**Subject: New robotic lawn mower**

We sell garden machines through specialist dealers. Our customers like robotic mowers but complain of two things: burying a boundary wire, and going round afterwards to cut the grass left along walls. Please design a robotic lawn mower with a side trimmer that needs no wire and also works at dusk and under trees. We expect to sell 60,000 a year. It is a middle-priced product, so cost counts, but not at the expense of reliability.

It should cut at least 300 mm wide, at any height from 35 to 80 mm, and leave no more than 40 mm uncut along a wall on its trimming side. It must climb 45% slopes, travel at 0.6 m/s on the level and get over 35 mm path edges. Please allow for an average draw of 115 W and 0.8 h of work per charge.

Everything included, it must stay within 750 mm long, 700 mm wide (garden gates) and 380 mm high, and weigh no more than 20 kg.

It will charge at our present dock, which supplies 37.8 V at 3 A. The mower drives in nose first. The dock's two sprung contacts stand 240 mm above the ground, 140 mm either side of the centre line.

It lives outdoors from spring to autumn and gets hosed down, so IPX6. It should notice rain. The blades must stop when someone lifts or tips it, or presses a stop on top; IEC 60335-2-107 applies. Owners must be able to change blades with a screwdriver.

We have our own moulding hall, toolroom and assembly lines. Regular suppliers do sheet metal, castings, machining, extrusions, wire and tube work, rubber, fasteners, motors and electronics.

The designer's answer:

## What the lawn asks of the machine

I budget 17.8 kg, or 175 N. On a 45% slope (24.2°), with a rolling resistance of 0.1, the push is 175 × (0.41 + 0.1 × 0.91) = 88 N. About a third of the weight rests on the front wheels, by estimate. For shocks I take the whole 175 N on one wheel.

The dock fixes the battery: 37.8 V / 4.2 V = nine lithium-ion cells in series, 32 V nominal. With 3 Ah cells that is 9 × 3.6 × 3 = 97 Wh, or 0.84 h at 115 W.

## Layout inside 750 × 700 mm

| Choice | Taken | Rejected, at the brief's limits |
|---|---|---|
| Drive | two driven rear wheels | Four driven: two more gear motors of 1.1 kg each, and fixed front wheels scrub the turf in every turn |
| Front support | two free casters, 260 mm apart | One caster: at the centre of mass the half-width of support falls from 180 to 137 mm |
| Cutting | two staggered discs, 168 mm blade circles | One 300 mm circle: 67 mm longer than the pair, with 3.2 times the energy per blade at equal rpm |
| Edge | line trimmer on the left | Discs alone leave 77 mm uncut. Trimmers on both sides make about 710 mm |
| Sight | rotating LiDAR under a dome, with a front camera and solid-state LiDAR | Camera alone needs light; satellite positioning suffers beside walls and trees |
| Height | deck on parallel arms, motor screw | Deck on sliding columns: clippings reach the slides, and a blow at the skirt cocks them |

The disc centres lie 162 mm apart across and 65 mm along. The swaths therefore overlap by about 6 mm, while the blades still pass about 6 mm apart.

## Climbing and rolling

Each 220 mm wheel needs 88 × 0.11 / 2 = 4.8 N m on the slope. A 50 W brushless motor with a 60:1 planetary gearbox gives 6 N m rated and 12 N m peak, and 61 rpm makes 0.70 m/s. The tyre has 72 spikes, 13 mm high.

The 12 mm shaft runs in two 6001 bearings. The tread's middle lies 43 mm outside the outer bearing's, so 175 N bends the shaft with 7.5 N m. That is 44 MPa, with the notch of the circlip's groove still to be reckoned in.

Each caster turns on a bent 10 mm stainless stem. When the mower is lifted the stem drops 8 mm, and its magnet leaves a Hall switch. This makes the caster the lift sensor as well.

## A deck that is lifted but never pushed down

Four 100 mm arms keep the deck level. They swing it forward by 100 − √(100² − 40²) = 8.4 mm at the lowest cut, so the lifting pins run in slots.

The M8 screw raises a nut, and a yoke rests loosely on that nut. The deck can rise over a bump without loading the motor. The screw's flange rubs as well, so at 0.07 N m I count on 15% efficiency: 0.07 × 2π × 0.15 / 0.00125 = 53 N, against about 26 N of deck. The thread is self-locking. At 200 rpm the full 60 mm takes 14 s.

Each disc has its own 100 W motor (0.32 N m at 3,000 rpm) and three pivoting blades, each on one screw. The skirts hang 5 mm below the blades.

## The last strip along the wall

The trimmer's motor gives 0.1 N m at 7,000 rpm. A knife on the guard keeps the line at about 72 mm, and a guard that ended 57 mm from the spindle would leave the last 15 mm of it bare. The guard's edge therefore lies at 78 mm, still 22 mm within the nylon brush, which touches the wall first. At each start a pawl lets the spool on by one of six lugs, 10 to 17 mm of line. The head hinges up by 28° over rising ground.

## Keeping the hose out

The battery and all boards but the keypad's sit in a tub under a screwed inner lid with a foam gasket. The keypad's board lies outside it, so it is varnished after soldering, with its plugs and switches masked. Motors, camera, stop and lift switches outside it are sealed units. The processor gives its heat to a finned plate in the tub's floor.

The outer covers only shed water. Two steel pins on top sense rain.

## Bumps and stops

At 0.7 m/s the mower carries ½ × 17.8 × 0.7² = 4.4 J. The bumper's springs take only about 0.3 J over 9 mm. They are there for sensing, and ribs on the tub take the blow.

The stop button, or both casters hanging, clears a latch that shorts the windings of the wheel, disc and trimmer motors.

## Materials and processes at 60,000 a year

| Pieces | Material | Process and what it asks |
|---|---|---|
| Shell, lid, panels, plinth, pod | ASA | Moulded; 3 mm walls, draft, slides for cross holes |
| Bumper | PC-ABS | Moulded; tough against knocks |
| Tub, inner lid | PP-GF30 | Moulded; 4 mm, all bosses along the draw |
| Drive housings, carrier, arms, discs, shield, guard, handle | PA6-GF30 | Moulded; stiff at the seats |
| Caster halves | PA6 | Moulded and welded |
| Tyre; dome and window | TPE; PC | Moulded over the rim; polished moulds |
| Lift nut, yoke, pawl | acetal | Moulded; slides well |
| Trimmer barrel, knuckle, finned plate | aluminium A380 | Die-cast; carries heat or load |
| Hubs | sintered stainless steel | Pressed; constant section in each level |
| Wheel shaft, lift screw | stainless steel 303 | Turned |
| Caster stem; arm and rain pins | stainless steel 304 | Bent; cold-headed |
| Blades, line knife | stainless steel 420 | Stamped, hardened, ground |
| Charging blades | brass C260 | Stamped, nickel-plated |
| Gaskets | foam | Moulded ring; die-cut flat ones |

Motors, gearboxes, bearings, seals, cells, sensors and screws are bought.

## Leads, assembly and service

Wheel and disc leads leave the tub through 20 mm holes that pass their plugs; grommets then close them. The disc leads have slack for the deck's travel. The trimmer has a sealed plug.

The tub is the base. It takes the finned plate, computing board, wheel drives, casters, lift and deck, then the motor board and battery. The inner lid closes it. Bumper and side panels follow, then the top as one unit, the wheels, the trimmer, and last the shield and discs. The battery comes out below after four screws and two plugs, the trimmer after its plug and six screws.

## Check against the brief

| Target | Verdict |
|---|---|
| 750 × 700 × 380 mm | Met: 680 × about 600 × 336, brush included |
| 20 kg | Met by the budget, 17.8 kg; to be weighed |
| Cut 300 mm wide, 35–80 mm high | Met by the discs: 330 mm; 30–90 mm. The trimmer stays at 54 mm |
| 40 mm uncut at a wall | Met with the line at full length: about 29 mm with the brush just touching. Worn by over 11 mm it misses, so the controller must restart the head before that |
| 0.6 m/s | Met: 0.70 m/s |
| 45% slope | Torque met. Grip to be tested: the tyres need a coefficient of about 0.8 |
| 35 mm edge | Missed from rest, see below |
| 0.8 h at 115 W | Met with new cells only, 0.84 h; missed once they lose over 5%. To last, the pack needs cells of higher capacity |
| Dock | Height and spacing met: blades at 240 mm that cross the contacts' line, 87 mm behind the nose. The contacts' reach must be checked |
| No wire; dusk and trees | LiDAR needs no light; to be tested |
| IPX6, IEC 60335-2-107 | To be tested, the standard only after the changes below |
| Stops, rain, blade change | Missed for a lift by the tail or one side, see below; the rest provided, stopping times to be tested |
| Outdoors, spring to autumn | Not shown: the PC-ABS, PC, PA6 and TPE outside need UV-stabilised grades and a weathering test |
| 60,000 a year | Processes suit it |
| Middle price | Not costed; to be done before release |

Besides cells of higher capacity, the model still lacks three changes described below: the larger casters with their new nose, the lower rim of the trimmer's guard, and the wheel-drive mounts that let hanging wheels drop. The trade-offs I accept, apart from what must change or be answered before release:

- **Path edges.** A 52 mm caster radius on a 35 mm edge needs √(52² − 17²) / 17 = 2.9 times its load. Both casters together need about 170 N, while the tyres grip with about 93 N. One caster at a time needs 84 N, which rolling resistance lifts past the grip, so the mower must approach at an angle and with a run-up. Square-on, the rear tyres then need a coefficient of √(110² − 75²) / 75 = 1.1, so their spikes must hook over the edge; to be tested. If they don't, a coefficient of 0.8 asks for wheels of 160 mm radius. The casters need a radius of 85 mm: √(85² − 50²) / 50 = 1.37 times their load, 80 N for both, in a nose laid out anew. With some 12 N of rolling resistance at the rear wheels that only just stays within the grip, so the casters' load must be weighed before the radius is fixed.
- **Trimmer.** Its circle ends 18 mm outside the disc swath, which leaves a strip 172 to 190 mm from the wall. The controller must therefore send the mower back with its right side 60 mm off the wall, where the discs cut from 137 mm. It trims on the left only, and always at 54 mm. Whether that will do at other deck heights is still to be asked of the buyer; if not, the head needs its own lift. The hinge doesn't yield to a blow from ahead; bumper and guard must take that, the guard alone over the outer 70 mm, and its strength is not yet worked out. The guard reaches past the line's circle, but its rim ends 10 mm above the line, which can still cut a bare foot pushed under it. The rim must hang lower; how low it can go and still let the grass in has to be tested.
- **Lifting by the tail or one side.** Both casters stay down, or one, and the latch waits for both to hang. The inertial unit must then stop the blades through the computing board, not through the latch directly. As a raised tail looks like a steep descent, the blades may run on. The wheel drives, now screwed fast to the tub, therefore need new mounts that let hanging rear wheels drop and so clear the latch too. Their guides, which must bear the 175 N shocks, and their switches have still to be worked out, as has a latch that also answers to the caster and wheel of one side.
- **Inner lid.** No screw holds the 300 mm between its rear corners. This is the first place to watch in the jet test; if it leaks, the rim needs screws there.
- **Heavy grass.** With all drives at rated current the mower draws about 470 W, and the charge lasts 0.2 h.
- **Electronics.** The processor's power module is still to be chosen, and the 12 V converter's coil still to be checked against its data sheet.

design.py (build123d, millimetres) builds the pieces and their assembly, and ends with product, the parts list, where each made piece names the folder of its shop programs. Its other words: bodies: what moves as one, the first standing still; joins: how the copies of a body hold; joints: a tree, each at 0 in the pose drawn; stops: copies that meet at the end of a range; loops: pins that close a linkage; couples: gears, screws, belts and cables; followers: pushed along until they touch; rolls: how it runs on the floor; springs: their two ends; cables: drawn only; order: each copy with the way it comes from, and how far; show: about six seconds of the product at work; along: threaded on before the wire is fixed; yearly: how many are made in a year; spec: the ratings, loads, sizes and flows of such a product; drives: what moves each axis. Part 1 of 4:

FILE: design.py
"""Robotic lawn mower with two blade discs and a side trimmer.

x points to the rear, y to the mower's right, z up; the origin lies on the ground under the middle of the drive axle.
"""
import math
from functools import cache
from itertools import accumulate

from build123d import *


def tan(degrees):
    return math.tan(math.radians(degrees))


def polar(radius, degrees, x=0, y=0):
    return x + radius * math.cos(math.radians(degrees)), y + radius * math.sin(math.radians(degrees))


def both(points):
    """Each place, and its twin on the other side of the mower."""
    return [(p[0], side * p[1], *p[2:]) for p in points for side in (-1, 1)]


WALL, STOUT = 3, 4  # covers, and what carries load
ROOT, MOUTH = STOUT / 2, 3.5  # radii where stout walls meet: in the corner, and at the mouth of a well behind it
FOOT = 0.9  # radius at the foot of a post or a standing wall; more would sink
DRAFT, BORE_DRAFT, SHUT_OFF = 1, 0.6, 5  # degrees; the last along edges where the mould's halves shut on each other
SEAM = 0.6  # between two covers
FAR = 400  # beyond everything at the sides, above and behind, for cuts

# Axles
AXLE_Z, TYRE_R, TYRE_W, TRACK = 110, 110, 50, 410
CASTER_X, CASTER_Y, CASTER_R, CASTER_W, TRAIL = -444, 130, 52, 46, 24

# The body's feature lines, each from the middle of the nose along the right side to the middle of the tail
CREASE = [(-523, 0, 152), (-522, 80, 152), (-517, 140, 152), (-492, 188, 154), (-440, 217, 156), (-378, 222, 161), (-311, 223, 168), (-255, 223, 194),
          (-196, 223, 213), (-130, 222, 226), (-63, 217, 235), (0, 199, 237), (52, 174, 235), (85, 138, 229), (103, 80, 225), (106, 0, 225)]
BEVEL = [(-518, 0, 161), (-517, 78, 161), (-512, 137, 161), (-487, 184, 163), (-436, 213, 166), (-376, 218, 173), (-309, 219, 183), (-253, 218, 203),
         (-196, 217, 220), (-130, 214, 233), (-63, 207, 242), (0, 191, 246), (56, 169, 247), (104, 142, 262), (134, 85, 274), (140, 0, 275)]
SHOULDER = [(-507, 0, 176), (-506, 75, 176), (-501, 132, 176), (-477, 175, 178), (-428, 204, 184), (-371, 208, 193), (-305, 207, 203), (-250, 205, 216),
            (-196, 202, 229), (-130, 197, 241), (-63, 190, 250), (0, 177, 257), (54, 159, 263), (99, 133, 274), (130, 80, 282), (136, 0, 283)]
BACK = [(-489, 0, 190), (-488, 70, 190), (-483, 121, 190), (-461, 159, 195), (-417, 185, 205), (-364, 187, 212), (-300, 183, 222), (-247, 179, 230),
        (-196, 174, 239), (-130, 167, 249), (-63, 159, 258), (0, 148, 266), (50, 134, 273), (88, 114, 281), (115, 70, 286), (121, 0, 287)]
LEDGE = [(-462, 0, 202), (-461, 60, 202), (-458, 102, 203), (-437, 132, 210), (-402, 152, 219), (-356, 153, 226), (-294, 147, 235), (-244, 141, 242),
         (-196, 136, 249), (-130, 129, 257), (-63, 121, 266), (0, 112, 274), (44, 103, 279), (74, 89, 283), (95, 58, 287), (100, 0, 288)]
SKIN_FOOT = 85
DECK_Z, DECK_RISE = 274, 0.125  # the shell's flat top under the lid: height over the axle, and slope
FENDER_X, FENDER_Z, FENDER_END = 2, 114, 233
FENDER = [(0, 141), (100, 140.5), (150, 139), (195, 134.5), (FENDER_END, 129)]  # (y, radius)
ARCH_R, TRIM_Y = 120, 229

# Seams as seen from the side (x, z)
SHELL_HEM = [(-540, 147), (-439, 134), (-313, 145)]
SHELL_SWEEP = [(-313, 145), (-290, 166), (-244, 189), (-187, 206), (-54, 230)]
TAIL_SEAM = [(49, 222), (54, 253), (150, 283)]
COVER_SEAM, SEAM_LAND = [(53, 222), (150, 193)], 1.2
COVER_FOOT = 93
SIDE_FOOT = 145

# Lid, waist and sensor head
CROWN = [(-510, 255, 6), (-400, 267, 25), (-300, 277, 27), (-200, 285, 26), (-80, 292, 25), (30, 296, 25), (130, 297, 25)]  # x, height, fall at CROWN_Y
CROWN_Y = 180
LID_NOSE = [(-491, 0), (-490, 107), (-404, 155)]
LID_SIDE = [(-404, 155), (-294, 147), (-100, 127), (45, 108), (86, 93), (104, 58), (108, 0)]
WAIST_LINE = [(-520, 0), (-500, 130), (-404, 153), (-294, 145), (-100, 125), (45, 106), (85, 91), (102, 57), (106, 0)]  # under the lid's edge
WAIST_Z, WAIST_RISE, WAIST_LEAN = 281, 0.09, 0.38
HEAD_REAR, HEAD_GATE = -406, -485
HEAD_FOOT = (190, [(-472, 98), (HEAD_REAR, 173)])
HEAD_TOP = (270, [(-491, 106), (HEAD_REAR, 144)])

# LiDAR plinth and dome
PLINTH_LINES = [(280, [(-110, 0), (-100, 62), (-66, 82), (0, 73), (58, 62), (89, 45), (100, 0)]),
                (293, [(-109, 0), (-99, 59), (-66, 77), (0, 70), (57.5, 60), (88, 44), (98, 0)]),
                (304, [(-108, 0), (-98, 54), (-66, 69), (0, 65), (56, 56), (86, 41), (96.5, 0)]),
                (311, [(-104, 0), (-94, 44), (-64, 57), (0, 57), (50, 49), (73, 34), (81, 0)]),
                (315.5, [(-98, 0), (-88, 32), (-60, 43), (-4, 45), (27, 36), (43, 20), (48, 0)])]
PLINTH_FRONT = [(-76, 280), (-53, 318)]
DOME_X, DOME_R, HEIGHT = -7, 30.5, 336

# Bumper: height and outline of each of its lines
BUMPER_LINES = [(40, [(-537, 0), (-536, 85), (-532, 152), (-502, 203), (-440, 231), (-370, 234), (-250, 234), (-110, 234), (-20, 200), (20, 0)]),
                (94, [(-535, 0), (-534, 85), (-530, 151), (-500, 202), (-440, 229), (-370, 232), (-250, 232), (-110, 232), (-20, 198), (18, 0)]),
                (110, [(-526, 0), (-525, 82), (-521, 144), (-494, 193), (-439, 221), (-370, 225), (-250, 226), (-110, 226), (-20, 192), (12, 0)]),
                (152, [(-520, 0), (-519, 80), (-514, 139), (-489, 186), (-438, 215), (-370, 220), (-250, 223), (-110, 223), (-20, 189), (9, 0)])]
BUMPER_FOOT = [(-545, 57), (-433, 51), (-310, 50), (-100, 50)]
BUMPER_LEFT_END, BUMPER_RIGHT_END, BUMP = -311, -132, 9
WING, WING_POCKETS = [(-425, -231), (-306, -263), (-306, -231)], range(-381, -320, 18)  # ahead of the trimmer

# Trimmer pod: its outline on the flank, the one that its shoulder bends toward, and the one round its panel (x, z)
POD_LINES = [(-228, [(-301, 70), (-300, 138), (-269, 178), (-196, 205), (-135, 213), (-104, 195), (-101, 140), (-101, 70)]),
             (-289, [(-298, 70), (-297, 138), (-267, 176), (-196, 203), (-136, 211), (-106, 193), (-104, 140), (-104, 70)]),
             (-294, [(-274, 70), (-273, 137), (-250, 170), (-193, 191), (-148, 198), (-126, 183), (-123, 137), (-123, 70)])]
POD_STEPS = [0, 68, 117, 192, 250, 287, 340, 410]  # along these outlines

# Screws for plastics: (thread, pilot, clearance, boss)
BIG, SMALL = (3.9, 2.9, 4.4, 8.4), (2.9, 2.1, 3.3, 6.4)
GROMMET_HOLE, PLUG_HOLE = 10, 20  # each passes the plug of its lead, whose grommet then closes it
BOARD = 1.6
BEARINGS = {"6001": (12, 17.1, 28, 8), "6800": (10, 12.6, 19, 5)}  # bore, shoulder, outside, width

# Details of the covers
STOP_X0, STOP_X1, STOP_Y, STOP_TRAVEL = -263, -224, 50, 3
STOP_X = (STOP_X0 + STOP_X1) / 2
STOP_TOP, STOP_EAR, STOP_SEAT = 287, 273, 282
STOP_PEGS = both([(STOP_X, 34)])
SWITCH_H, SWITCH_TRAVEL = 15, 3.3
KEYPAD = (-210, -142, -48, 48)
KEYS = [(-168, y) for y in (-33, -11, 11, 33)]
KEY_BOARD, KEY_Z = (-207, -146, -50, 50), 258
KEY_SCREWS = both([(-201, 43), (-152, 22)])
TRAY, TRAY_Z, TRAY_T, TRAY_RIM = (-283, -209, -61, 61), 259.6, 2.6, 10  # under the stop button
TRAY_SCREWS, SWITCH_EAR = both([(-274, 42), (-217.5, 42)]), 10
RAIN_PINS, RAIN_Z = both([(-109, 12)]), 291
LID_SCREWS = both([(-375, 112), (-200, 101), (-12, 80)])
PLINTH_SCREWS = both([(-42, 44), (62, 30)])
LIDAR_SCREWS, LIDAR_Z = both([(DOME_X, 37)]), 279
DOME_RING, DOME_Z = 84, 314.5
COLLAR_SEAL, COLLAR_Z = (62, 2), PLINTH_LINES[-1][0] - WALL - 1.5  # between lid and plinth, round the LiDAR
WINDOW_Y, WINDOW_Z0, WINDOW_Z1 = 52, 208, 239
SENSOR_X, SENSOR_Y, SENSOR_Z = -463, 57, 223
BLADE_Z, CONTACT_T = 239, 2
CONTACT = [(-493, 108.5), (-491, 115), (-408, 166), (-408, 158), (-463, 122), (-412, 122), (-412, 104), (-452, 104), (-470, 108.5)]
CONTACT_SCREWS, SHELF_X = [(-440, 112), (-421, 112)], -430
HANDLE, HANDLE_LIP = (72, 63, 214, 246), 95  # floor, half width, from and to in height; the end of the rear panel's lip
HANDLE_POSTS, HANDLE_GRIP = both([(77, 157, 200)]), 7  # on the tub; and the ledge that the fingers hook behind
TAIL_SCREWS, TAIL_TAB = both([(90, 85)]), 265
COVER_SCREWS = both([(114, 146)])
SIDE_SCREWS, SIDE_TAB = [(-262, 196), (-150, 196)], 160
BRIDGE_X, PROP_Z = -80, 288.5
ARCH_SCREW = (122, 181)
SHELL_POSTS = both([(-400, 178, 196), (-308, 180, 206), (-72, 157, 242)])

# Tub and inner lid
PLATE_Z, UNDER_Z = 150, 135  # the tub's plate, and the ends of the bosses under it
TUB_PLAN = [(-508, 0), (-508, 118), (-470, 176), (-425, 205), (-136, 205), (-122, 172), (130, 172), (130, 0)]
SEAL_LINE = [(-497, 0), (-497, 70), (-376, 70), (-300, 140), (123, 140), (123, 0)]
SEAL_Z = PLATE_Z + 3
INNER_SCREWS = both([(-470, 81), (-400, 81), (-335, 122), (-265, 151), (-185, 151), (-105, 151), (-20, 151), (55, 151), (96, 151)])
INNER_TOPS = (178, 224, 172, 272, 204)  # front, middle, rear, over the lift motor, and over the battery's plugs
NOSE_WELL, NOSE_Z = (-492, -352, 62), 122
ROOF_PLAN, ROOF_Z = [(-346, 0), (-346, 58), (-262, 58), (-228, 125), (-84, 125), (-84, 0)], 204
ROOF_TOP = ROOF_Z + STOUT
BAY, BAY_Z = (52, 118, 125), 76
SINK_X, SINK_L, SINK_W, SINK_FINS = -422, 128, 96, 13
SINK_SCREWS = both([(SINK_X + dx, 41) for dx in (-57, 0, 57)])
CPU_BOARD, CPU_Z = (-486.5, -362, -34, 34), 129
CPU_SCREWS = both([(SINK_X + dx, 22) for dx in (-39, 39)])
MAIN_BOARD, MAIN_Z = (-72, 12, -105, 105), 160
MAIN_SCREWS = [(x, y) for x in (-67, 7) for y in (-100, 0, 100)]
MAIN_PLUGS = {"left wheel": (-7, -17), "right wheel": (-7, 17), "battery": (4, -80), "battery data": (7, -52), "speaker": (7, -38), "left caster": (7, -26), "stop": (7, 26), "right caster": (7, 70), "charger": (5, 84),
              "trimmer": (-65, -80), "left disc": (-65, -48), "lift": (-65, -17), "keypad": (-65, 17), "right disc": (-65, 48), "link": (-65, 78)}
CPU_PLUGS = {"link": (-368, 0), "sensors": (-422, -28), "LiDAR": (-422, 28), "antenna": (-476, -12)}
KEY_PLUGS = {"keypad": (-197, 22), "rain": (-197, -22)}
ANTENNA = (-290, -44)
PROCESSOR, PROCESSOR_T = 19, 1.6
FLAT_SEAL, FLAT_SHEET = 2, 3  # closed-cell foam, as squeezed and as cut
UNDER_PLATE = PLATE_Z - STOUT
TUB_GROMMETS = [(x, y, UNDER_PLATE) for x, y in (*both([(25, 14)]), (-272, -105), (-67.5, 119))]  # wheels, then discs
SOCKET, SOCKET_D, SOCKET_TURN = (-67, -121), 16, 205  # for the trimmer's plug
LID_GROMMETS = [(-425, -14, INNER_TOPS[0]), (-55, -8, INNER_TOPS[1]), (-30, 34, INNER_TOPS[1])]  # sensor module, keypad, LiDAR
SWITCH_GROMMETS = [(x, y, INNER_TOPS[1]) for x, y in (*both([(-30, 105)]), (-30, -42))]  # casters, stop
LEAD_GROMMETS = both([(-335, 30, INNER_TOPS[1])])  # charging blades
WELL_Y, BULKHEAD_X = 169.9, -53.5  # the walls beside the wheels, and behind the deck
SPEAKER, VENT = (35, -70), (35, 70)
SPEAKER_Z, SPEAKER_EAR = INNER_TOPS[1] - STOUT - 1.2, 19  # its face, which squeezes a 1.5 O-ring
SPEAKER_SCREWS = [polar(SPEAKER_EAR, a, *SPEAKER) for a in (90, 270)]

# Battery: nine 18650 cells in a zigzag
PACK_X, CELL_D, CELL_L, CELL_Z = 85, 18.4, 65, 80
CELLS = [(8.5 * (-1) ** k, 10 * (k - 4)) for k in range(9)]
PACK_SCREWS, PACK_TIE = both([(0, 56)]), 50
BMS_BOARD, PACK_PLUG, PACK_DATA = (-21, 21, -63, 63), (-14, -39), (-13, 48)
LINK_L, LINK_W, LINK_T, TAP_W = 27, 8, 0.3, 3  # nickel strips
TAPS = [(16, CELLS[0][1]), *((-17 * (k % 2), y + 5) for k, (_, y) in enumerate(CELLS[:-1])), CELLS[-1]]  # the leads from both ends and each link, on the board
TAP_SLOTS, SLOT_W = [width + 0.8 for width in (LINK_W, *[TAP_W] * (len(TAPS) - 2), LINK_W)], 1  # plated, for their strips
HATCH_SCREWS = both([(PACK_X + dx, 82) for dx in (-21, 21)])

# Bumper's mounting
BUMPER_POSTS = [*both([(-490, 97, 136), (-335, 196, 139)]), (-175, 196, 139)]  # the top of each lug
BUMPER_SPRING = (-516, -486, 76, 141)
BUMPER_MAGNETS = both([(-508.5, 30, 133.5)])
COMB, COMB_X = range(-60, 61, 20), -515  # the ribs behind its nose, which land on ribs of the tub

# Wheel drives: along the axle from the gearbox's face
GEAR_Y, GEAR_D, GEAR_L, GEAR_PCD, WHEEL_MOTOR_L, RATIO = 120, 54, 48, 46, 46, 60
DRIVE_BEARINGS, DRIVE_SEAL, DRIVE_L = (8, 38), 48.5, 56
SEAL_D, GEAR_SEAL = 30, (32, 2)  # the lip seal, and the O-ring under the gearbox's face
DRIVE_LUGS = [(x, z) for x in (-43, 43) for z in (12, 40)]
SHAFT_D, SHAFT_AF, SHAFT_ENDS = 12, 10, (-14, 105)
HUB_Z, HUB_L, HUB_AF = 66, 22, 24
AXLE_COVERS, COVER_L, COVER_X = (-79, 0, 79), 78, 41
TEETH, TOOTH_ROWS, TREAD_R, RIM_R = 18, (20, 7, -7, -20), 97, 90.5
TOOTH = [(TREAD_R - 1, 6.5, 4.5), (TYRE_R, 1.5, 3.5)]  # foot and tip: radius, half length, half width
SPOKES, SPOKE_W, SPOKE_R, CAP_PEG_R = 6, 35, 69, 46
HOOK_R, HOOK_W, HOOK_T, HOOK_L, HOOK_BARB = 32, 6, 1.5, 9, 0.6  # the cap's two hooks
RIM_FACE = [(80, 28.5), (56, 30)]

# Casters
STEM_D, STEM_OFFSET, STEM_BEND, STEM_KNEE, STEM_TOP, STEM_END = 10, 35, 14, 112, 185, -20
TOWER_Z0, TOWER_Z1, BUSH_D, BUSH_L = 135, 167, 12, 10
CASTER_BEARINGS, STEM_PIN_D = (9, -7), 3
DROP = 8  # a caster falls so far when the mower is lifted, and its magnet leaves the switch over it
DROP_SWITCH = (CASTER_X - 4, STEM_TOP + 1.5)

# Deck
CUT, CUT_LOW, CUT_HIGH = 70, 30, 90
DISCS, DISC_R, BLADE_R = [(-128, -81), (-193, 81)], 69, 58  # the swaths overlap by 6, and the blades' tips pass 6.5 apart
BLADE_L, BLADE_W, BLADE_T, BLADE_EYE = 35, 18, 0.7, 9
HUB_PCD = 26
SHIELD_Z, SHIELD_T = CUT + 14, STOUT
SHIELD = [(-340, -65), (-318, -156), (-283, -174), (-60, -174), (-60, 141), (-118, 174), (-283, 174), (-318, 156), (-340, 65)]
RAMP_X, RAMP_RISE, SKIRT_Z, SKIRT_T = -316, 0.4, CUT - 5, 3.4  # its front turns up, and its sides hang down past the blades
SHIELD_SCREWS = [polar(45, a, *DISCS[0]) for a in (-60, 180)] + [polar(45, a, *DISCS[1]) for a in (0, 120)] + [(-222, -35), (-222, 35)]
CUTTER_D, CUTTER_L, CUTTER_Z, CUTTER_PCD, CUP_TOP = 57, 50, CUT + 36, 39, CUT + 41
COLUMN, COLUMN_TOP = (-244, -92, 32), CUT + 106
ARM_L, ARM_W, ARM_X, PIVOTS, PIN_D = 100, 12, -330, (128, 158), 8
ARM_Y = COLUMN[2] + 0.3
PIN_L = 2 * (ARM_Y + ARM_W + 0.2)
ARM_SCREWS, ARM_TOP = both([(-312, 18), (-295, 18)]), 192
LIFT_X, GUIDE_Y, LIFT_PITCH, LIFT_PCD = -118, 19, 1.25, 17
LIFT_Z, LIFT_LEDGE = ROOF_TOP + 4, ROOF_Z + 3  # the motor's face, and the ledge that the screw hangs on
NUT_T = 10
YOKE_Z, YOKE_T, YOKE_PIN, YOKE_PIN_D = CUT + 93, 8, (LIFT_X - 11, CUT + 97), 4
YOKE_HALF, YOKE_HOLE = 25.5, 11
NUT_Z = YOKE_Z - NUT_T - 0.1  # the yoke rests on the nut
SCREW_HUB, SCREW_FOOT = YOKE_Z + YOKE_T + CUT_HIGH - CUT, NUT_Z + CUT_LOW - CUT
HOME, HOME_EAR, HOME_POST = (-165, 0), -13, COLUMN_TOP + 6

# Trimmer
SPINDLE_X, SPINDLE_Y, HEAD_Z, HEAD_D, LINE_Z = -203, -255, 40, 54, 54
CUP_Z, CUP_H, SPOOL_Z, SPOOL_H, SPOOL_D = 46, 30, 47.5, 16, 41
PAWL_AT, PAWL_TEETH, PAWL_TAIL, PAWL_SWING = (0, 15), [(13, 0), (-14, 2.6)], -10, 17
LUGS, LUG_ANGLE, LUG_ROOT = 6, 10, 17.6  # round the spool's upper flange
BARREL_Z, BARREL_TOP, TRIM_MOTOR_D, TRIM_MOTOR_L, TRIM_PCD = 84, 136, 42, 42, 27
HEAD_TURN = 230
HINGE_X, HINGE_Z, HINGE_R, TILT = -160, 118, 10, 28
MOUNT_Z = 144
MOUNT_COLUMNS, MOUNT_ROWS, MOUNT_EDGE = (-281, -225, -138), (-158, -190), -150
MOUNT_SCREWS = [(x, y) for x in MOUNT_COLUMNS for y in MOUNT_ROWS]
MOUNT_RIBS = (-273, -238, -212, -154, -126)
KNUCKLE_SCREWS = [(-140, SPINDLE_Y + dy) for dy in (-20, 20)]
GUARD_SCREWS = [(-277, -213), (-125, -210), (-122, -255)]
GUARD_Z0, GUARD_Z1 = 64, 85
GUARD_RAIL = [(-330, -239), (-331, -262), (-305, -291), (-230, -333), (-164, -333), (-80, -303), (-70, -285), (-70, -246)]  # outside the line's circle, within the brush
GUARD_NOTCHES = (-242, -209, -175, -142, -94)
POD_SCREWS = [(-258, -286), (-136, -286)]
BRUSH_PEGS = [(-300, -284), (-200, -304), (-112, -302)]
BRUSH = [((-324, -258, 88.5), (-367, -276, 110)), ((-300, -284, 88.5), (-332, -317, 110)), ((-263, -303, 88.5), (-277, -345, 110)), ((-200, -304, 88.5), (-200, -352, 109)),
         ((-150, -304, 88.5), (-143, -351, 108)), ((-112, -302, 88.5), (-92, -346, 107)), ((-80, -296, 89), (-46, -328, 88)), ((-65, -286, 84), (-32, -312, 48)),
         ((-64, -272, 75), (-44, -287, 18)), ((-65, -252, 71), (-59, -258, 8))]  # roots and tips
KNIFE_AT = (SPINDLE_X, -190)


# ---------------------------------------------------------------- shapes that many pieces share

def whole(half):
    """A symmetric outline from its right half."""
    return [*half, *((x, -y, *r) for x, y, *r in reversed(half) if y)]


def outline(points, radius=0):
    """A flat face in XY; a third number in a point is that corner's own radius."""
    edges, corners = [], []
    for before, here, after in zip([points[-1], *points], points, [*points[1:], points[0]]):
        at, r = Vector(*here[:2]), here[2] if len(here) > 2 else radius
        a, b = ((Vector(*p[:2]) - at).normalized() for p in (before, after))
        half = math.radians(a.get_angle(b)) / 2
        corners.append((at + a * (r / math.tan(half)), at + (a + b).normalized() * (r / math.sin(half) - r), at + b * (r / math.tan(half))) if r else (at, None, at))
    for (start, middle, end), following in zip(corners, [*corners[1:], corners[0]]):
        edges += [Edge.make_three_point_arc(start, middle, end)] if middle is not None else []
        edges.append(Edge.make_line(end, following[0]))
    return Face(Wire(edges))


def oblong(x0, x1, y0, y1, radius=0):
    return outline([(x0, y0), (x1, y0), (x1, y1), (x0, y1)], radius)


def drafted(face, root, tip, draft=DRAFT):
    """A face of XY, stood from the height root to the height tip; it narrows toward the tip."""
    way = face.normal_at() * abs(tip - root)
    solid = Solid.extrude_taper(face, way, draft) if draft else Solid.extrude(face, way)
    return (solid if way.Z * (tip - root) > 0 else solid.mirror(Plane.XY)).moved(Location((0, 0, root)))


def block(x0, x1, y0, y1, root, tip, radius=0, draft=DRAFT):
    return drafted(oblong(min(x0, x1), max(x0, x1), min(y0, y1), max(y0, y1), radius), root, tip, draft)


def box(x0, x1, y0, y1, z0, z1):
    return block(x0, x1, y0, y1, z0, z1, draft=0)


def peg(x, y, root, tip, d, draft=DRAFT):
    """A round boss or core pin along z, d across at its tip."""
    at = Plane((x, y, root), x_dir=(1, 0, 0), z_dir=(0, 0, tip - root))
    return Solid.make_cone(d / 2 + abs(tip - root) * tan(draft), d / 2, abs(tip - root), at) if draft else Solid.make_cylinder(d / 2, abs(tip - root), at)


def rod(start, end, d):
    way = Vector(end) - Vector(start)
    return Solid.make_cylinder(d / 2, way.length, Plane(start, z_dir=way))


def turned(profile, radius=0):
    """A section of (r, z) points, revolved about z."""
    return Solid.revolve(Plane.XZ * outline(profile, radius), 360, Axis.Z)


def across(face, y0=-FAR, y1=FAR):
    """A side outline (x, z), drawn out across the mower."""
    return Solid.extrude((Plane.XZ * face).moved(Location((0, y0, 0))), (0, y1 - y0, 0))


def shifted(points, dx=0, dz=0):
    return [(x + dx, z + dz) for x, z in points]


def sewn(faces):
    solid = Solid(Shell(faces))
    return solid if solid.volume > 0 else Solid(solid.wrapped.Complemented())


def hull(lines, creases=()):
    """A body through closed lines that lie one above another, each given by its right half; the first and last are flat.
    It flows through the lines, but for those whose numbers are in creases."""
    steps = [sum(math.dist(line[k], line[k + 1]) for line in lines) / len(lines) for k in range(len(lines[0]) - 1)]
    along, faces, rims = [0, *accumulate(steps)], [], [[], []]
    marks = [0, *creases, len(lines) - 1]
    for side in (1, -1):
        curves = [Edge.make_spline([(x, side * y, z) for x, y, z in line], [Vector(0, side, 0), Vector(0, -side, 0)], parameters=along, scale=False) for line in lines]
        for a, b in zip(marks, marks[1:]):
            faces += Shell.make_loft([Wire([c]) for c in curves[a:b + 1]], ruled=b - a == 1).faces()
        rims[0].append(curves[0]), rims[1].append(curves[-1])
    return sewn(faces + [Face(Wire(rim)) for rim in rims])


def inward(line, by):
    """A line moved toward the middle, as seen from above."""
    out = []
    for k, (x, y, *z) in enumerate(line):
        if y:
            way = sum(((Vector(*b[:2]) - Vector(*a[:2])).normalized() for a, b in (line[k - 1:k + 1], line[k:k + 2])), Vector()).normalized()
        else:
            way = Vector(0, -1 if k else 1)
        out.append((x + way.Y * by, y - way.X * by, *z))
    return out


def inside(lines, wall):
    """The lines of a hull, one wall further in."""
    out = []
    for i, line in enumerate(lines):
        moved = []
        for k, (point, flat) in enumerate(zip(line, inward(line, 1))):
            at, level = Vector(point), Vector(flat) - Vector(point)
            run = (Vector(line[k + 1]) - Vector(line[k - 1])).normalized() if point[1] else Vector(0, -1 if k else 1, 0)
            slopes = [Vector(lines[j + 1][k]) - Vector(lines[j][k]) for j in (i - 1, i) if 0 <= j < len(lines) - 1]
            normals = [run.cross(slope).normalized() for slope in slopes]
            mean = sum(normals, Vector()).normalized()
            step = level if i == 0 else Vector(0, 0, -1) + level * 0.3 if i == len(lines) - 1 else mean / max(mean.dot(normals[0]), 0.7)
            moved.append(tuple(at + step * wall - Vector(0, 0, i == 0)))
        out.append([(x, y if point[1] else 0, z) for (x, y, z), point in zip(moved, line)])
    return out


def level(lines):
    return [[(x, y, z) for x, y in line] for z, line in lines]


def one(shape):
    """The largest solid that a cut leaves."""
    return max(shape.solids(), key=lambda s: s.volume)


# ---------------------------------------------------------------- moulded features

def rounded(solid, z, radius):
    """A solid with the edges of its flat end at the height z rounded."""
    return solid.fillet(radius, solid.edges().filter_by_position(Axis.Z, z - 0.01, z + 0.01))


def blunt(solid, radius):
    """A solid with the edges of its sloping or curved top rounded."""
    return solid.fillet(radius, max(solid.faces(), key=lambda face: face.normal_at().Z).edges())


def boss(x, y, root, tip, screw=BIG):
    return peg(x, y, root, tip, screw[3], BORE_DRAFT)


def pilot(x, y, mouth, floor, screw=BIG):
    return peg(x, y, mouth - math.copysign(0.5, floor - mouth), floor, screw[1], BORE_DRAFT)


def seat(x, y, mouth, floor, d):
    """A bore that grips what is pressed in: straight over the last 3 mm, with draft from there to the lead-in at its mouth."""
    depth = abs(mouth - floor)
    r = d / 2 + (depth - 3.4) * tan(BORE_DRAFT)
    bore = turned([(0, 0), (d / 2, 0), (d / 2, 3), (r, depth - 0.4), (r + 0.45, depth + 0.2), (0, depth + 0.2)])
    return bore.moved(Plane((x, y, floor), x_dir=(1, 0, 0), z_dir=(0, 0, mouth - floor)).location)


def clearance(x, y, z, screw=BIG, reach=8):
    return peg(x, y, z - reach, z + reach, screw[2], 0)


def rib(start, end, root, tip, thick=1.8, draft=BORE_DRAFT):
    """A rib from one point of the plan to another, thick across at its tip."""
    length, angle = math.dist(start, end), math.degrees(math.atan2(end[1] - start[1], end[0] - start[0]))
    half = thick / 2 + abs(tip - root) * tan(draft)
    return block(0, length, -half, half, root, tip, draft=draft).moved(Location((*start, 0), (0, 0, angle)))


def tab(at, way, behind, ahead, width=14, thick=WALL):
    """A flat lug that points along way, with its underside at the point at, which is where its screw sits."""
    grow = behind * tan(0.5)
    face = oblong(-width / 2 - grow, width / 2 + grow, -grow, thick + grow)
    return drafted(face, -behind, ahead, 0.5).moved(Plane(at, x_dir=Vector(0, 0, 1).cross(Vector(way)), z_dir=way).location)


def plan(half, by=0, radius=10):
    """A symmetric outline with round corners, moved in by a distance."""
    points = [p for p in whole(half) if p[1]]
    return inset(points, by, radius)


def inset(points, by=0, radius=10):
    turn = math.copysign(1, sum(a[0] * b[1] - a[1] * b[0] for a, b in zip(points, [*points[1:], points[0]])))
    moved = []
    for before, here, after in zip([points[-1], *points], points, [*points[1:], points[0]]):
        u, v = (Vector(*here) - Vector(*before)).normalized(), (Vector(*after) - Vector(*here)).normalized()
        way = Vector(-u.Y - v.Y, u.X + v.X) * (turn * by / (1 + u.dot(v)))
        moved.append((here[0] + way.X, here[1] + way.Y, radius and max(radius - by * math.copysign(1, u.cross(v).Z * turn), 1.2)))
    return outline(moved)


def flats(d, af, z0, z1):
    """A round bar with two flats."""
    return one(peg(0, 0, z0, z1, d, 0) & box(-af / 2, af / 2, -d, d, z0 - 1, z1 + 1))


def one_flat(d, thick, z0, z1):
    return one(peg(0, 0, z0, z1, d, 0) & box(-d, thick - d / 2, -d, d, z0 - 1, z1 + 1))


def hexagon(af):
    return outline([polar(af / math.sqrt(3), 60 * k) for k in range(6)])


def round_about(shape, count, start=0):
    return [shape.rotate(Axis.Z, start + 360 * k / count) for k in range(count)]


def circle_of(pcd, count, start=0, x=0, y=0):
    return [polar(pcd / 2, start + 360 * k / count, x, y) for k in range(count)]


def along_x(shape):
    """A shape drawn along z, with y and z as its plan, laid along x."""
    return shape.moved(Plane.YZ.location)


# ---------------------------------------------------------------- the skin, from which the covers are cut

def deck_z(x):
    return DECK_Z + DECK_RISE * x


@cache
def flank(wall=0):
    foot = [(x, y, SKIN_FOOT) for x, y, z in inward(CREASE, -3)]
    deck = [(x, y, deck_z(x)) for x, y, z in inward(LEDGE, 22)]
    lines = [foot, CREASE, BEVEL, SHOULDER, BACK, LEDGE, deck]
    if wall:
        lines = inside(lines, wall)
        lines[-1] = [(x, y, deck_z(x) - wall) for x, y, z in lines[-1]]
    return hull(lines, creases=(1, 2, 5))


@cache
def fender(wall=0):
    """The barrel over both wheels, which also gives the tail its curve."""
    end = FENDER_END - wall
    crown = [(r - wall, min(y, end)) for y, r in FENDER]
    curve = Edge.make_spline([(0, -y, -r) for r, y in crown[:0:-1]] + [(0, y, -r) for r, y in crown])
    closing = Wire.make_polygon([curve @ 1, (0, end, 0), (0, -end, 0), curve @ 0], close=False)
    return Solid.revolve(Face(Wire([curve, *closing.edges()])), 360, Axis.Y).moved(Location((FENDER_X, 0, FENDER_Z)))


@cache
def body(wall=0):
    return one(flank(wall).fuse(fender(wall)))


@cache
def skin():
    return one(body().cut(body(WALL)))


def sweep_edges(drop):
    return [Edge.make_spline([(x + drop / 2, z - drop) for x, z in SHELL_SWEEP])]


def region(*runs):
    """A side outline from runs of corner points and from curves."""
    edges, last = [], None
    for run in runs:
        for item in run:
            start, end = (item @ 0, item @ 1) if isinstance(item, Edge) else (Vector(*item),) * 2
            if last is None:
                first = start
            elif (start - last).length > 1e-6:
                edges.append(Edge.make_line(last, start))
            edges += [item] if isinstance(item, Edge) else []
            last = end
    return Face(Wire(edges + ([Edge.make_line(last, first)] if (last - first).length > 1e-6 else [])))


def shell_blank():
    return one(skin() & across(region(SHELL_HEM, sweep_edges(0), TAIL_SEAM, [(150, FAR), (-540, FAR)]), -TRIM_Y, TRIM_Y))


def rear_panel_blank():
    return one(skin() & across(region(shifted(TAIL_SEAM[:1], SEAM), shifted(TAIL_SEAM[1:], SEAM, -SEAM), COVER_SEAM[::-1]), -TRIM_Y, TRIM_Y))


def feather_edge():
    """The last of the rear panel, where its seam runs out flat through the tail's curve."""
    (x0, z0), (x1, z1) = COVER_SEAM
    down = Vector(x1 - x0, 0, z1 - z0).normalized()
    seam = Plane((x0, 0, z0), x_dir=down, z_dir=down.cross(Vector(0, 1, 0)))
    section = (fender() & seam * oblong(-FAR, FAR, -FAR, FAR)).face().moved(Location(down * -SEAM_LAND - seam.z_dir))
    return (seam * box(20, 100, -FAR, FAR, -0.5, 2)).cut(Solid.extrude(section, seam.z_dir * 4))


def rear_cover_blank():
    return one(skin() & across(region(shifted(COVER_SEAM, 0, -SEAM), [(150, COVER_FOOT), (60, COVER_FOOT - 2)]), -TRIM_Y, TRIM_Y))


def side_panel_blank():
    filler = one(across(region(sweep_edges(SEAM), [(-50, 200), (-50, SIDE_FOOT), (-290, SIDE_FOOT)]), 190, FAR) & box(-FAR, -60, 0, FAR, 0, FAR))
    ring = across(outline([(-150, SIDE_FOOT), (0, SIDE_FOOT), (60, COVER_FOOT), (150, COVER_FOOT), (150, FAR), (-150, FAR)]), TRIM_Y + SEAM, FAR)
    return one((skin() & one(filler.fuse(ring))).cut(rod((0, 150, AXLE_Z), (0, FAR, AXLE_Z), 2 * ARCH_R)))


def crown_z(x, y):
    """About the height of the lid's top."""
    (x0, z0, f0), (x1, z1, f1) = next(pair for pair in zip(CROWN, CROWN[1:]) if x <= pair[1][0])
    t = (x - x0) / (x1 - x0)
    return z0 + (z1 - z0) * t - (f0 + (f1 - f0) * t) * (y / CROWN_Y) ** 2


@cache
def crown(drop=0):
    """All that lies under the lid's top, lowered by drop."""
    sections = []
    for x, z, fall in CROWN:
        left, right = (Vector(x, y, z - fall - drop) for y in (-CROWN_Y, CROWN_Y))
        arc = Edge.make_bezier(left, (x, 0, z + fall - drop), right)
        sections.append(Wire([arc, *Wire.make_polygon([right, (x, CROWN_Y, 150), (x, -CROWN_Y, 150), left], close=False).edges()]))
    return Solid.make_loft(sections)


def lid_blank():
    side = [Edge.make_spline([(x, s * y) for x, y in LID_SIDE][::s], [Vector(1, -0.06 * s), Vector(0, -s)] if s > 0 else [Vector(0, -1), Vector(-1, -0.06)]) for s in (1, -1)]
    plan = region([(x, -y) for x, y in LID_NOSE[:0:-1]], LID_NOSE[1:2], side)
    return one((Solid.extrude(plan, (0, 0, FAR)) & crown()).cut(crown(WALL)))


@cache
def waist_body(wall=0):
    lines = [[(x, y, WAIST_Z + WAIST_RISE * x + dz) for x, y in inward(WAIST_LINE, wall + WAIST_LEAN * dz)] for dz in (-45 - wall, 32)]
    return hull(lines)


def waist_blank():
    band = (waist_body() & crown(WALL + 0.1)).cut(blunt(one(waist_body(WALL) & crown(2 * WALL)), WALL / 2))
    return one(band.cut(box(-FAR - 200, HEAD_REAR + SEAM, -FAR, FAR, 0, FAR)).cut(flank().moved(Location((0, 0, 0.2)))))


def head_body(wall=0):
    rings = []
    for z, ((x0, y0), (x1, y1)) in (HEAD_FOOT, HEAD_TOP):
        run = (y1 - y0) / (x1 - x0)
        half = [(x0 + wall, y0 - wall * (math.hypot(1, run) - run)), (x1 + wall, y1 - wall * (math.hypot(1, run) - run))]
        rings.append(Wire.make_polygon([(x, y, z) for x, y in whole(half)]))
    return Solid.make_loft(rings, ruled=True)


def head_trimmed(shape):
    return one((shape & crown(WALL + 0.1)).cut(flank().moved(Location((0, 0, 0.2)))))


def head_blank():
    return head_trimmed(head_body().cut(head_body(WALL)))


def plinth_body(wall=0):
    lines = level(PLINTH_LINES)
    (x0, z0), (x1, z1) = shifted(PLINTH_FRONT, wall * 1.15)
    ahead = across(outline([(2 * x0 - x1, 2 * z0 - z1), (x1, z1), (-200, z1), (-200, 2 * z0 - z1)]))
    return one(hull(inside(lines, wall) if wall else lines).cut(ahead))


@cache
def bumper_body(wall=0):
    lines = level(BUMPER_LINES)
    if wall:
        lines = inside(lines, wall)
        lines[-1] = [(x, y, z + 1) for x, y, z in inward(level(BUMPER_LINES)[-1], wall)]
    return hull(lines, creases=(1, 2))


def bumper_region():
    top = [*shifted(SHELL_HEM, 0, -1.5), (BUMPER_RIGHT_END + 3, SHELL_HEM[-1][1] - 1.5)]
    foot = [*BUMPER_FOOT[:-1], (BUMPER_RIGHT_END, BUMPER_FOOT[-1][1])]
    top[-1] = (BUMPER_RIGHT_END - 3, top[-1][1])
    return across(region([(-545, top[0][1]), *top[1:]], foot[::-1])).cut(across(outline([(BUMPER_LEFT_END + 3, 40), (BUMPER_LEFT_END - 4.5, 160), (0, 160), (0, 40)]), -FAR, 0))


def pod_body(wall=0):
    rings, count = [], 7 if wall else 4
    for t in (k / count for k in range(count + 1)):
        shares = ((1 - t) ** 2, 2 * t * (1 - t), t * t)
        y = sum(share * line[0] for share, line in zip(shares, POD_LINES))
        half = [tuple(sum(share * line[1][k][i] for share, line in zip(shares, POD_LINES)) for i in (0, 1)) for k in range(len(POD_STEPS))]
        if wall:
            half = inward([(half[0][0], 0), *half, (half[-1][0], 0)], wall * (1 - 0.7 * t ** 3))[1:-1]
            half = [(half[0][0], 69), *half[1:-1], (half[-1][0], 69)]
        curve = Edge.make_spline([(x, y + wall * (0.1 + 0.9 * t ** 3), z) for x, z in half], [Vector(0, 0, 1), Vector(0, 0, -1)], parameters=POD_STEPS, scale=False)
        rings.append(Wire([curve, Edge.make_line(curve @ 1, curve @ 0)]))
    return Solid.make_loft(rings, ruled=bool(wall))

# ---------------------------------------------------------------- covers

def pad_z(x):
    """Where a screw of the lid crosses the shell: the pad's top."""
    return round(deck_z(x) + 1.5)


def make_shell():
    with BuildPart() as shell:
        add(shell_blank())
        add([block(x0, x1, -68, 68, 300, 190, 12, -0.5) for x0, x1 in ((-459, BRIDGE_X - 12), (BRIDGE_X + 12, 44))], mode=Mode.SUBTRACT)  # under the lid
        add(peg(BRIDGE_X, 0, deck_z(BRIDGE_X) - WALL / 2, PROP_Z, 15, 2))  # it props the lid, and takes the sprue
        add(peg(BRIDGE_X, 0, deck_z(BRIDGE_X) - 5, PROP_Z - WALL, 15 - 2 * WALL, 2), mode=Mode.SUBTRACT)
        add([one(boss(x, y, z + 40, z) & flank(WALL / 2)) for x, y, z in SHELL_POSTS + [(x, y, TAIL_TAB) for x, y in TAIL_SCREWS]])
        add([turned([(0, -4.5), (7, -4.5), (8, -3), (7.5, 0), (0, 0)]).moved(Location((x, y, pad_z(x)))) for x, y in LID_SCREWS])
        add([peg(x, y, pad_z(x) - 12, pad_z(x) - 4.2, 10) for x, y in LID_SCREWS], mode=Mode.SUBTRACT)
        add([peg(x, y, pad_z(x) - 6, pad_z(x) + 1, BIG[2]) for x, y in LID_SCREWS], mode=Mode.SUBTRACT)
        add([pilot(x, y, z, z + 12) for x, y, z in SHELL_POSTS] + [pilot(x, y, TAIL_TAB, TAIL_TAB + 15) for x, y in TAIL_SCREWS], mode=Mode.SUBTRACT)
    return shell.part


def handle_section(by, x0, x1, radius=0):
    """The handle's opening, wider by a distance, between two places along the mower; radius: round its floor."""
    _, half, low, high = HANDLE
    section = one(block(-half - by, half + by, low - by, high + by, 140, 60, 5 + by) & box(-FAR, FAR, 0, FAR, x0, x1))
    return along_x(rounded(section, x0, radius) if radius else section)


def make_handle(cross_holes=True):
    """A pocket behind the rear panel's opening, in a beam that carries the tub by its posts."""
    floor, half, low, high = HANDLE
    (_, end, foot), back, ledge = HANDLE_POSTS[1], floor - WALL, HANDLE_LIP - WALL - 1
    arm = [(half + 6, low - 2.7), (end - 20, foot), (end + 5, foot), (end + 5, foot + 15), (end - 9, foot + 15), (half - 4, high + 2.7)]
    with BuildPart() as handle:
        add(along_x(drafted(inset(arm + [(-y, z) for y, z in arm[::-1]], 0, 2), back, floor + 13, BORE_DRAFT)))
        add(along_x(block(-half - 2.5, half + 2.5, low - 2.5, high + 2.5, back, HANDLE_LIP, 7.5, BORE_DRAFT)))
        add([along_x(block(y - 1.2, y + 1.2, high + 1, high + WALL + 3, back, HANDLE_LIP + 4, draft=BORE_DRAFT)) for y in (-45, -15, 15, 45)])  # they bear on the panel's lip
        for side in (-1, 1):
            hollow = [(side * y, z) for y, z in [(half - 0.4, low - 2), *arm[1:-1], (half - 0.4, high + 1.5)]]
            add(along_x(rounded(drafted(inset(hollow, WALL, 5), floor + 13.1, floor, BORE_DRAFT), floor, WALL / 2)), mode=Mode.SUBTRACT)
            add(along_x(block(side * (end - 5), side * (end + 4), foot + 1, foot + 14, floor - 1, floor + 9.5, draft=BORE_DRAFT)))
            add(along_x(block(side * (end - 2.8), side * (end + 2.8), foot + 2.5, foot + 12.5, back - 1, floor + 1)), mode=Mode.SUBTRACT)
        add([handle_section(0, floor, 139, WALL / 2), handle_section(WALL + 0.1, HANDLE_LIP, 139)], mode=Mode.SUBTRACT)
        add(along_x(block(-50, 50, high - HANDLE_GRIP - 2, high + 2, floor - 1, ledge + WALL, draft=5)))
        add(along_x(rounded(block(-45, 45, high - HANDLE_GRIP - 4, high - 1, back - 1, ledge, 2), ledge, WALL / 2)), mode=Mode.SUBTRACT)  # the core's way to the ledge
        if cross_holes:
            add([peg(x, y, z - 1, z + 12, BIG[1] + 0.1, 0) for x, y, z in HANDLE_POSTS], mode=Mode.SUBTRACT)
    return handle.part


def make_rear_panel(cross_holes=True):
    with BuildPart() as panel:
        add(rear_panel_blank())
        add(feather_edge(), mode=Mode.SUBTRACT)  # its lower edge ends in a land
        add(one(handle_section(WALL, HANDLE_LIP, 139) & body(WALL / 2)))
        fillet(panel.edges(Select.NEW).sort_by(Axis.Z)[0], WALL / 2)
        add(handle_section(0, HANDLE[0], 139), mode=Mode.SUBTRACT)
        add([one(tab((x, y, TAIL_TAB - WALL), (-1, 0, 0), 50, 7) & flank(WALL / 2)) for x, y in TAIL_SCREWS])
        if cross_holes:
            add([clearance(x, y, TAIL_TAB, reach=4) for x, y in TAIL_SCREWS], mode=Mode.SUBTRACT)
    return panel.part


def make_rear_cover(cross_holes=True):
    with BuildPart() as cover:
        add(rear_cover_blank())
        field = along_x(drafted(outline([(-178, 60, 0), (178, 60, 0), (156, 172), (-156, 172)], 30), 160, 100, 5))
        add(field.cut(fender(0.9)), mode=Mode.SUBTRACT)  # the sunk field across the tail
        add([one(tab((x, y, UNDER_Z - WALL), (-1, 0, 0), 40, 8, 24) & fender(WALL * 0.7)) for x, y in COVER_SCREWS])
        if cross_holes:
            add([clearance(x, y, UNDER_Z, reach=4) for x, y in COVER_SCREWS], mode=Mode.SUBTRACT)
    return cover.part


@cache
def make_right_side_panel(cross_holes=True):
    """The wheel arch's trim, with the dark flank ahead of it."""
    with BuildPart() as panel:
        add(side_panel_blank())
        lip = turned([(ARCH_R + 0.3, 1.5), (ARCH_R + 5.8, 1.5), (ARCH_R + 2.8, 4.5), (ARCH_R + 2.6, 16), (ARCH_R + 0.6, 16)]).moved(Plane((0, FENDER_END, AXLE_Z), z_dir=(0, -1, 0)).location)
        add(one(lip & across(outline([(-70, 190), (110, COVER_FOOT + 3), (150, COVER_FOOT + 4), (150, FAR), (-70, FAR)]))))
        add(tab((*ARCH_SCREW, UNDER_Z - WALL), (0, -1, 0), FENDER_END - 2 - ARCH_SCREW[1], 5, 7.6))  # it steadies the arch's tail
        crest = FENDER_Z + FENDER[-1][1] + 0.25
        add(along_x(drafted(outline([(TRIM_Y, crest), (TRIM_Y + 5, crest - 0.05), (TRIM_Y + 5, FAR), (TRIM_Y, FAR)]), -20, 20, 0)), mode=Mode.SUBTRACT)  # a land for the gate
        add([one(tab((x, y, SIDE_TAB), (0, -1, 0), 40, 8, 24) & flank(WALL / 2)) for x, y in SIDE_SCREWS])
        if cross_holes:
            add([clearance(x, y, SIDE_TAB, reach=4) for x, y in SIDE_SCREWS] + [clearance(*ARCH_SCREW, UNDER_Z, SMALL, 4)], mode=Mode.SUBTRACT)
    return panel.part


def make_left_side_panel(cross_holes=True):
    with BuildPart() as panel:
        add(make_right_side_panel(cross_holes))
        mirror(about=Plane.XZ, mode=Mode.REPLACE)
    return panel.part


def under_lid(x, y):
    return crown_z(x, y) - WALL


def plinth_seat(x, y):
    """The flat on the lid's top that a boss of the plinth stands on."""
    return round(crown_z(x, y)) + 1


def shelf_draft(x):
    """How much thicker each side of the sensor head's shelf is at x; the charging blade lies along its underside."""
    return (SHELF_X - x) * tan(BORE_DRAFT)

def make_lid():
    bosses = [(x, y, pad_z(x) + 2, BIG) for x, y in LID_SCREWS] + [(x, y, KEY_Z + BOARD, SMALL) for x, y in KEY_SCREWS] + [(x, y, TRAY_Z, SMALL) for x, y in TRAY_SCREWS]
    bosses += [(x, y, LIDAR_Z, SMALL) for x, y in LIDAR_SCREWS] + [(x, y, BLADE_Z + CONTACT_T + WALL + shelf_draft(x) + 0.02, SMALL) for x, y in both(CONTACT_SCREWS)]
    with BuildPart() as lid:
        add(lid_blank())
        add(block(*KEYPAD, 300, 270, 5, 0.5).cut(crown(1.3)), mode=Mode.SUBTRACT)  # the keypad's seat
        add(one(block(HEAD_GATE - 2.5, HEAD_GATE + 2.5, -4, 4, 245, 260, 1) & crown(WALL - 0.7)), mode=Mode.SUBTRACT)  # room for the vestige of the sensor head's gate
        add([boss(x, y, under_lid(x, y) + 1.1, z, screw) for x, y, z, screw in bosses])
        add([peg(x, y, crown_z(x, y) - 1.5, plinth_seat(x, y), 9, 5) for x, y in PLINTH_SCREWS])
        add([peg(x, y, crown_z(x, y) - 1.4, plinth_seat(x, y) - 5, 9, 5) for x, y in PLINTH_SCREWS])
        add([peg(x, y, RAIN_Z - 2.4, tip, 7, 3) for x, y in RAIN_PINS for tip in (RAIN_Z, RAIN_Z - 8)])
        add([block(STOP_X - 8, STOP_X + 8, y - 1.3, y + 1.3, under_lid(STOP_X, y) + 1.5, STOP_EAR) for y in (-STOP_Y - 4, STOP_Y + 4)])
        add(block(STOP_X0 - 0.5, STOP_X1 + 0.5, -STOP_Y - 0.5, STOP_Y + 0.5, 270, 292, 4.5, 0.5), mode=Mode.SUBTRACT)
        r = COLLAR_SEAL[0] / 2
        collar = turned([(0, 285), (r + 3, 285), (r + 2.5, COLLAR_Z), (r, COLLAR_Z), (r - 0.1, COLLAR_Z + 1.3), (0, COLLAR_Z + 1.3)])
        add(collar.moved(Location((DOME_X, 0, 0))).cut(crown(WALL / 2)))  # rain that passes the plinth's grille runs off round it
        fillet(lid.edges(Select.NEW), WALL / 2)
        add(peg(DOME_X, 0, 280, COLLAR_Z + 2, 59), mode=Mode.SUBTRACT)
        add([pilot(x, y, z, under_lid(x, y) + 0.6, screw) for x, y, z, screw in bosses], mode=Mode.SUBTRACT)
        add([peg(x, y, plinth_seat(x, y) - 6, plinth_seat(x, y) + 1, SMALL[2]) for x, y in PLINTH_SCREWS], mode=Mode.SUBTRACT)
        add([peg(x, y, 275, 295, 17, 0) for x, y in KEYS] + [seat(x, y, RAIN_Z, RAIN_Z - 8.1, 2.93) for x, y in RAIN_PINS], mode=Mode.SUBTRACT)
    return lid.part


def make_waist():
    with BuildPart() as waist:
        add(waist_blank())
        add([one(peg(x, y, 300, pad_z(x), 15) & crown(WALL * 1.5)) for x, y in LID_SCREWS])  # wells that the lid's bosses stand in
        fillet(waist.edges(Select.NEW), 1.2)
        add([rounded(peg(x, y, 300, pad_z(x) + 2, 10.4), pad_z(x) + 2, FOOT) for x, y in LID_SCREWS], mode=Mode.SUBTRACT)
        add([clearance(x, y, pad_z(x)) for x, y in LID_SCREWS], mode=Mode.SUBTRACT)
        add(block(-380, 76, -65, 65, 310, 240, 12), mode=Mode.SUBTRACT)
    return waist.part


def face_x(z):
    """The sensor head's front, which leans forward."""
    (z0, ((x0, _), _)), (z1, ((x1, _), _)) = HEAD_FOOT, HEAD_TOP
    return x0 + (x1 - x0) * (z - z0) / (z1 - z0)


def behind_face(depth):
    return across(outline([(face_x(190) + depth, 190), (face_x(270) + depth, 270), (-FAR, 270), (-FAR, 190)]))


def make_sensor_head(cross_holes=True):
    shelf, grow = BLADE_Z + CONTACT_T, shelf_draft(-490)
    with BuildPart() as head:
        add(head_blank())
        for side in (-1, 1):
            ledge = drafted(outline([(x, side * y) for x, y in [(-483, 101.5), (-484, 110), (HEAD_REAR, 163), (HEAD_REAR, 153)]]), 200, 260, 0)
            add(one((ledge & along_x(block(-FAR, FAR, BLADE_Z - 4.4, BLADE_Z - 0.6, HEAD_REAR + 1, -490, draft=BORE_DRAFT))).cut(head_body(WALL / 2))))  # under the charging blade
            add(one(along_x(block(side * 102.2, side * 124, shelf - grow, shelf + WALL + grow, -490, -412, draft=BORE_DRAFT)) & head_body(WALL / 2)))
            add(along_x(block(side * 103, side * 123.1, shelf - grow - CONTACT_T - 0.6, shelf - shelf_draft(-440), -440, -490, draft=BORE_DRAFT)), mode=Mode.SUBTRACT)
        add([along_x(boss(y, SENSOR_Z, face_x(SENSOR_Z) + 1.6, SENSOR_X, SMALL)) for y in (-SENSOR_Y, SENSOR_Y)])
        add([along_x(pilot(y, SENSOR_Z, SENSOR_X, SENSOR_X - 13, SMALL)) for y in (-SENSOR_Y, SENSOR_Y)], mode=Mode.SUBTRACT)
        add(along_x(block(-WINDOW_Y, WINDOW_Y, WINDOW_Z0, WINDOW_Z1, -490, -470, 4)).cut(behind_face(1.6)), mode=Mode.SUBTRACT)
        add(along_x(block(-WINDOW_Y + 4, WINDOW_Y - 4, WINDOW_Z0 + 3.5, WINDOW_Z1 - 3.5, -490, -470, 2)), mode=Mode.SUBTRACT)
        slots = [(side * y, 210 + 4 * row) for side in (-1, 1) for y in (71, 85) for row in range(7)]
        add([along_x(block(y - 5.5, y + 5.5, z - 1, z + 1, face_x(z) - 1, face_x(z) + 4.5)) for y, z in slots], mode=Mode.SUBTRACT)  # two grilles
        if cross_holes:
            add([clearance(x, y, shelf + 1, SMALL, 2.5) for x, y in both(CONTACT_SCREWS)], mode=Mode.SUBTRACT)
    return head.part


def make_sensor_window():
    with BuildPart() as window:
        add(along_x(block(-WINDOW_Y + SEAM, WINDOW_Y - SEAM, WINDOW_Z0 + 0.3, WINDOW_Z1 - 0.3, -490, -470, 3.7)))  # the seam at its ends takes the gate's vestige
        add(behind_face(0), mode=Mode.INTERSECT)
        add(behind_face(1.55), mode=Mode.SUBTRACT)
    return window.part


def make_charging_blade():
    with BuildPart() as blade:
        with BuildSketch():
            add(outline(CONTACT, 1.2))
            with Locations(*CONTACT_SCREWS):
                Circle(SMALL[2] / 2, mode=Mode.SUBTRACT)
        extrude(amount=CONTACT_T)
    return blade.part


def make_plinth():
    top = PLINTH_LINES[-1][0]
    with BuildPart() as plinth:
        add(plinth_body().cut(plinth_body(WALL)))
        add(crown(-0.15), mode=Mode.SUBTRACT)
        add([one(boss(x, y, top, plinth_seat(x, y), SMALL) & plinth_body(WALL / 2)) for x, y in PLINTH_SCREWS])
        add([pilot(x, y, plinth_seat(x, y), plinth_seat(x, y) + 11, SMALL) for x, y in PLINTH_SCREWS], mode=Mode.SUBTRACT)
        add([peg(DOME_X, 0, top + 1, DOME_Z, DOME_RING + 0.4), peg(DOME_X, 0, top, top - 5, 54)], mode=Mode.SUBTRACT)
        (x0, z0), (x1, z1) = PLINTH_FRONT
        grille = across(outline([(x0 + 11.4, 297), (x1 - 1.7, 313), (x1 - 1.5, 318), (x0 - 20, 318), (x0 - 20, 297)]))
        add([one(block(-80, -40, 7 * k - 1.8, 7 * k + 1.8, 318, 295, draft=0.5) & grille) for k in range(-7, 8)], mode=Mode.SUBTRACT)
    return plinth.part


def make_dome():
    """Of a polycarbonate that lets infrared through."""
    centre = HEIGHT - DOME_R - DOME_Z
    with BuildPart() as dome:
        with BuildSketch(Plane.XZ):
            with Locations((0, centre)):
                Circle(DOME_R)
            Polygon((0, 0), (DOME_RING / 2, 0), (DOME_RING / 2 - 0.1, 1.4), (33.4, 1.8), (33, 1.3), (0, 1.3), align=None)
            with Locations((0, centre)):
                Circle(DOME_R - 2, mode=Mode.SUBTRACT)
            Rectangle(DOME_RING, DOME_R, align=Align.MIN, mode=Mode.INTERSECT)
        revolve(axis=Axis.Z)
        add(block(DOME_RING / 2 - 0.6, DOME_RING, -10, 10, 3, -1, draft=3), mode=Mode.SUBTRACT)  # a flat for the gate's vestige
    return dome.part


def make_stop_button():
    def below(top):
        return across(outline([(STOP_X0 - 5, top - 1.4), (STOP_X1 + 5, top + 1.4), (STOP_X1 + 5, 250), (STOP_X0 - 5, 250)]))

    with BuildPart() as button:
        add(one(block(STOP_X0, STOP_X1, -STOP_Y, STOP_Y, STOP_EAR - 2, 295, 4) & below(STOP_TOP)))
        fillet(button.faces().sort_by(Axis.Z)[-1].edges(), 1.5)
        add([block(STOP_X - 9, STOP_X + 9, side * (STOP_Y - 1), side * (STOP_Y + 7), STOP_EAR - 2, STOP_EAR) for side in (-1, 1)])
        add(blunt(one(block(STOP_X0 + 2, STOP_X1 - 2, 2 - STOP_Y, STOP_Y - 2, STOP_EAR - 2.1, 295, 2) & below(STOP_TOP - 2.5)), 1), mode=Mode.SUBTRACT)
        add([peg(x, y, STOP_TOP - 2, STOP_SEAT + 1.5, 9) for x, y in STOP_PEGS])  # seats of the springs
        add([peg(x, y, STOP_TOP - 2, TRAY_Z - TRAY_T - 2, 3.4, 0.5) for x, y in STOP_PEGS])
        add(peg(STOP_X, 0, STOP_TOP - 2, TRAY_Z + SWITCH_H, 4.4, 0.5))  # it stands on the switch
        add([block(STOP_X - 8, STOP_X + 8, side * (STOP_Y - 1.9), side * (STOP_Y + 0.4), STOP_EAR - 2, TRAY_Z + STOP_TRAVEL) for side in (-1, 1)])  # they meet the tray before the switch bottoms
    return button.part


def make_stop_tray():
    """It carries the stop switch and the button's springs, and leads the rain that passes the button forward, away from the keypad board."""
    x0, x1, y0, y1 = TRAY
    under, rim, screw = TRAY_Z - TRAY_T, TRAY_Z + TRAY_RIM, (STOP_X + SWITCH_EAR, 0)
    with BuildPart() as tray:
        add(rounded(block(*TRAY, rim, under, 6), under, 3))
        add(rounded(block(x0 + 2, x1 - 2, y0 + 2, y1 - 2, rim + 0.1, TRAY_Z, 4), TRAY_Z, 1), mode=Mode.SUBTRACT)
        add([boss(*screw, under + 1, under - 6, SMALL), *(rib((STOP_X + 1, y), (STOP_X + 12, y), TRAY_Z - 1, TRAY_Z + 2, 1.4) for y in (-5.5, 5.5))])  # for the switch
        add(block(x0 + 4, x0 + 20, -20, 20, TRAY_Z + 1, under - 1, 4), mode=Mode.SUBTRACT)  # drain, and the way of the switch's lead
        add([pilot(*screw, TRAY_Z, under - 6.1, SMALL), *(peg(x, y, TRAY_Z + 1, under - 1, 4) for x, y in STOP_PEGS), *(peg(x, y, TRAY_Z + 1, under - 1, SMALL[2]) for x, y in TRAY_SCREWS)], mode=Mode.SUBTRACT)
    return tray.part


def make_keypad():
    """A soft mat, sealed into the lid; each key gives over its hole."""
    x0, x1, y0, y1 = KEYPAD
    with BuildPart() as keypad:
        add(one(block(x0 + 0.3, x1 - 0.3, y0 + 0.3, y1 - 0.3, 300, 270, 4.7, 0.5) & crown(-0.3)).cut(crown(1.2)))
        add([peg(x, y, crown_z(x, y) - 0.5, KEY_Z + BOARD + 5.25, 4.4) for x, y in KEYS])
        add([peg(x, y, crown_z(x, y) - 0.6, crown_z(x, y) + 1.2, 12, 20) for x, y in KEYS])
    return keypad.part


def make_rain_pin():
    with BuildPart() as pin:
        add(turned([(0, 2.2, 0), (3, 2.2, 1.2), (3, 0, 0.2), (1.5, 0, 0), (1.5, -11, 0.3), (0, -11, 0)]))
    return pin.part


BUMPER_WALL = 3.6
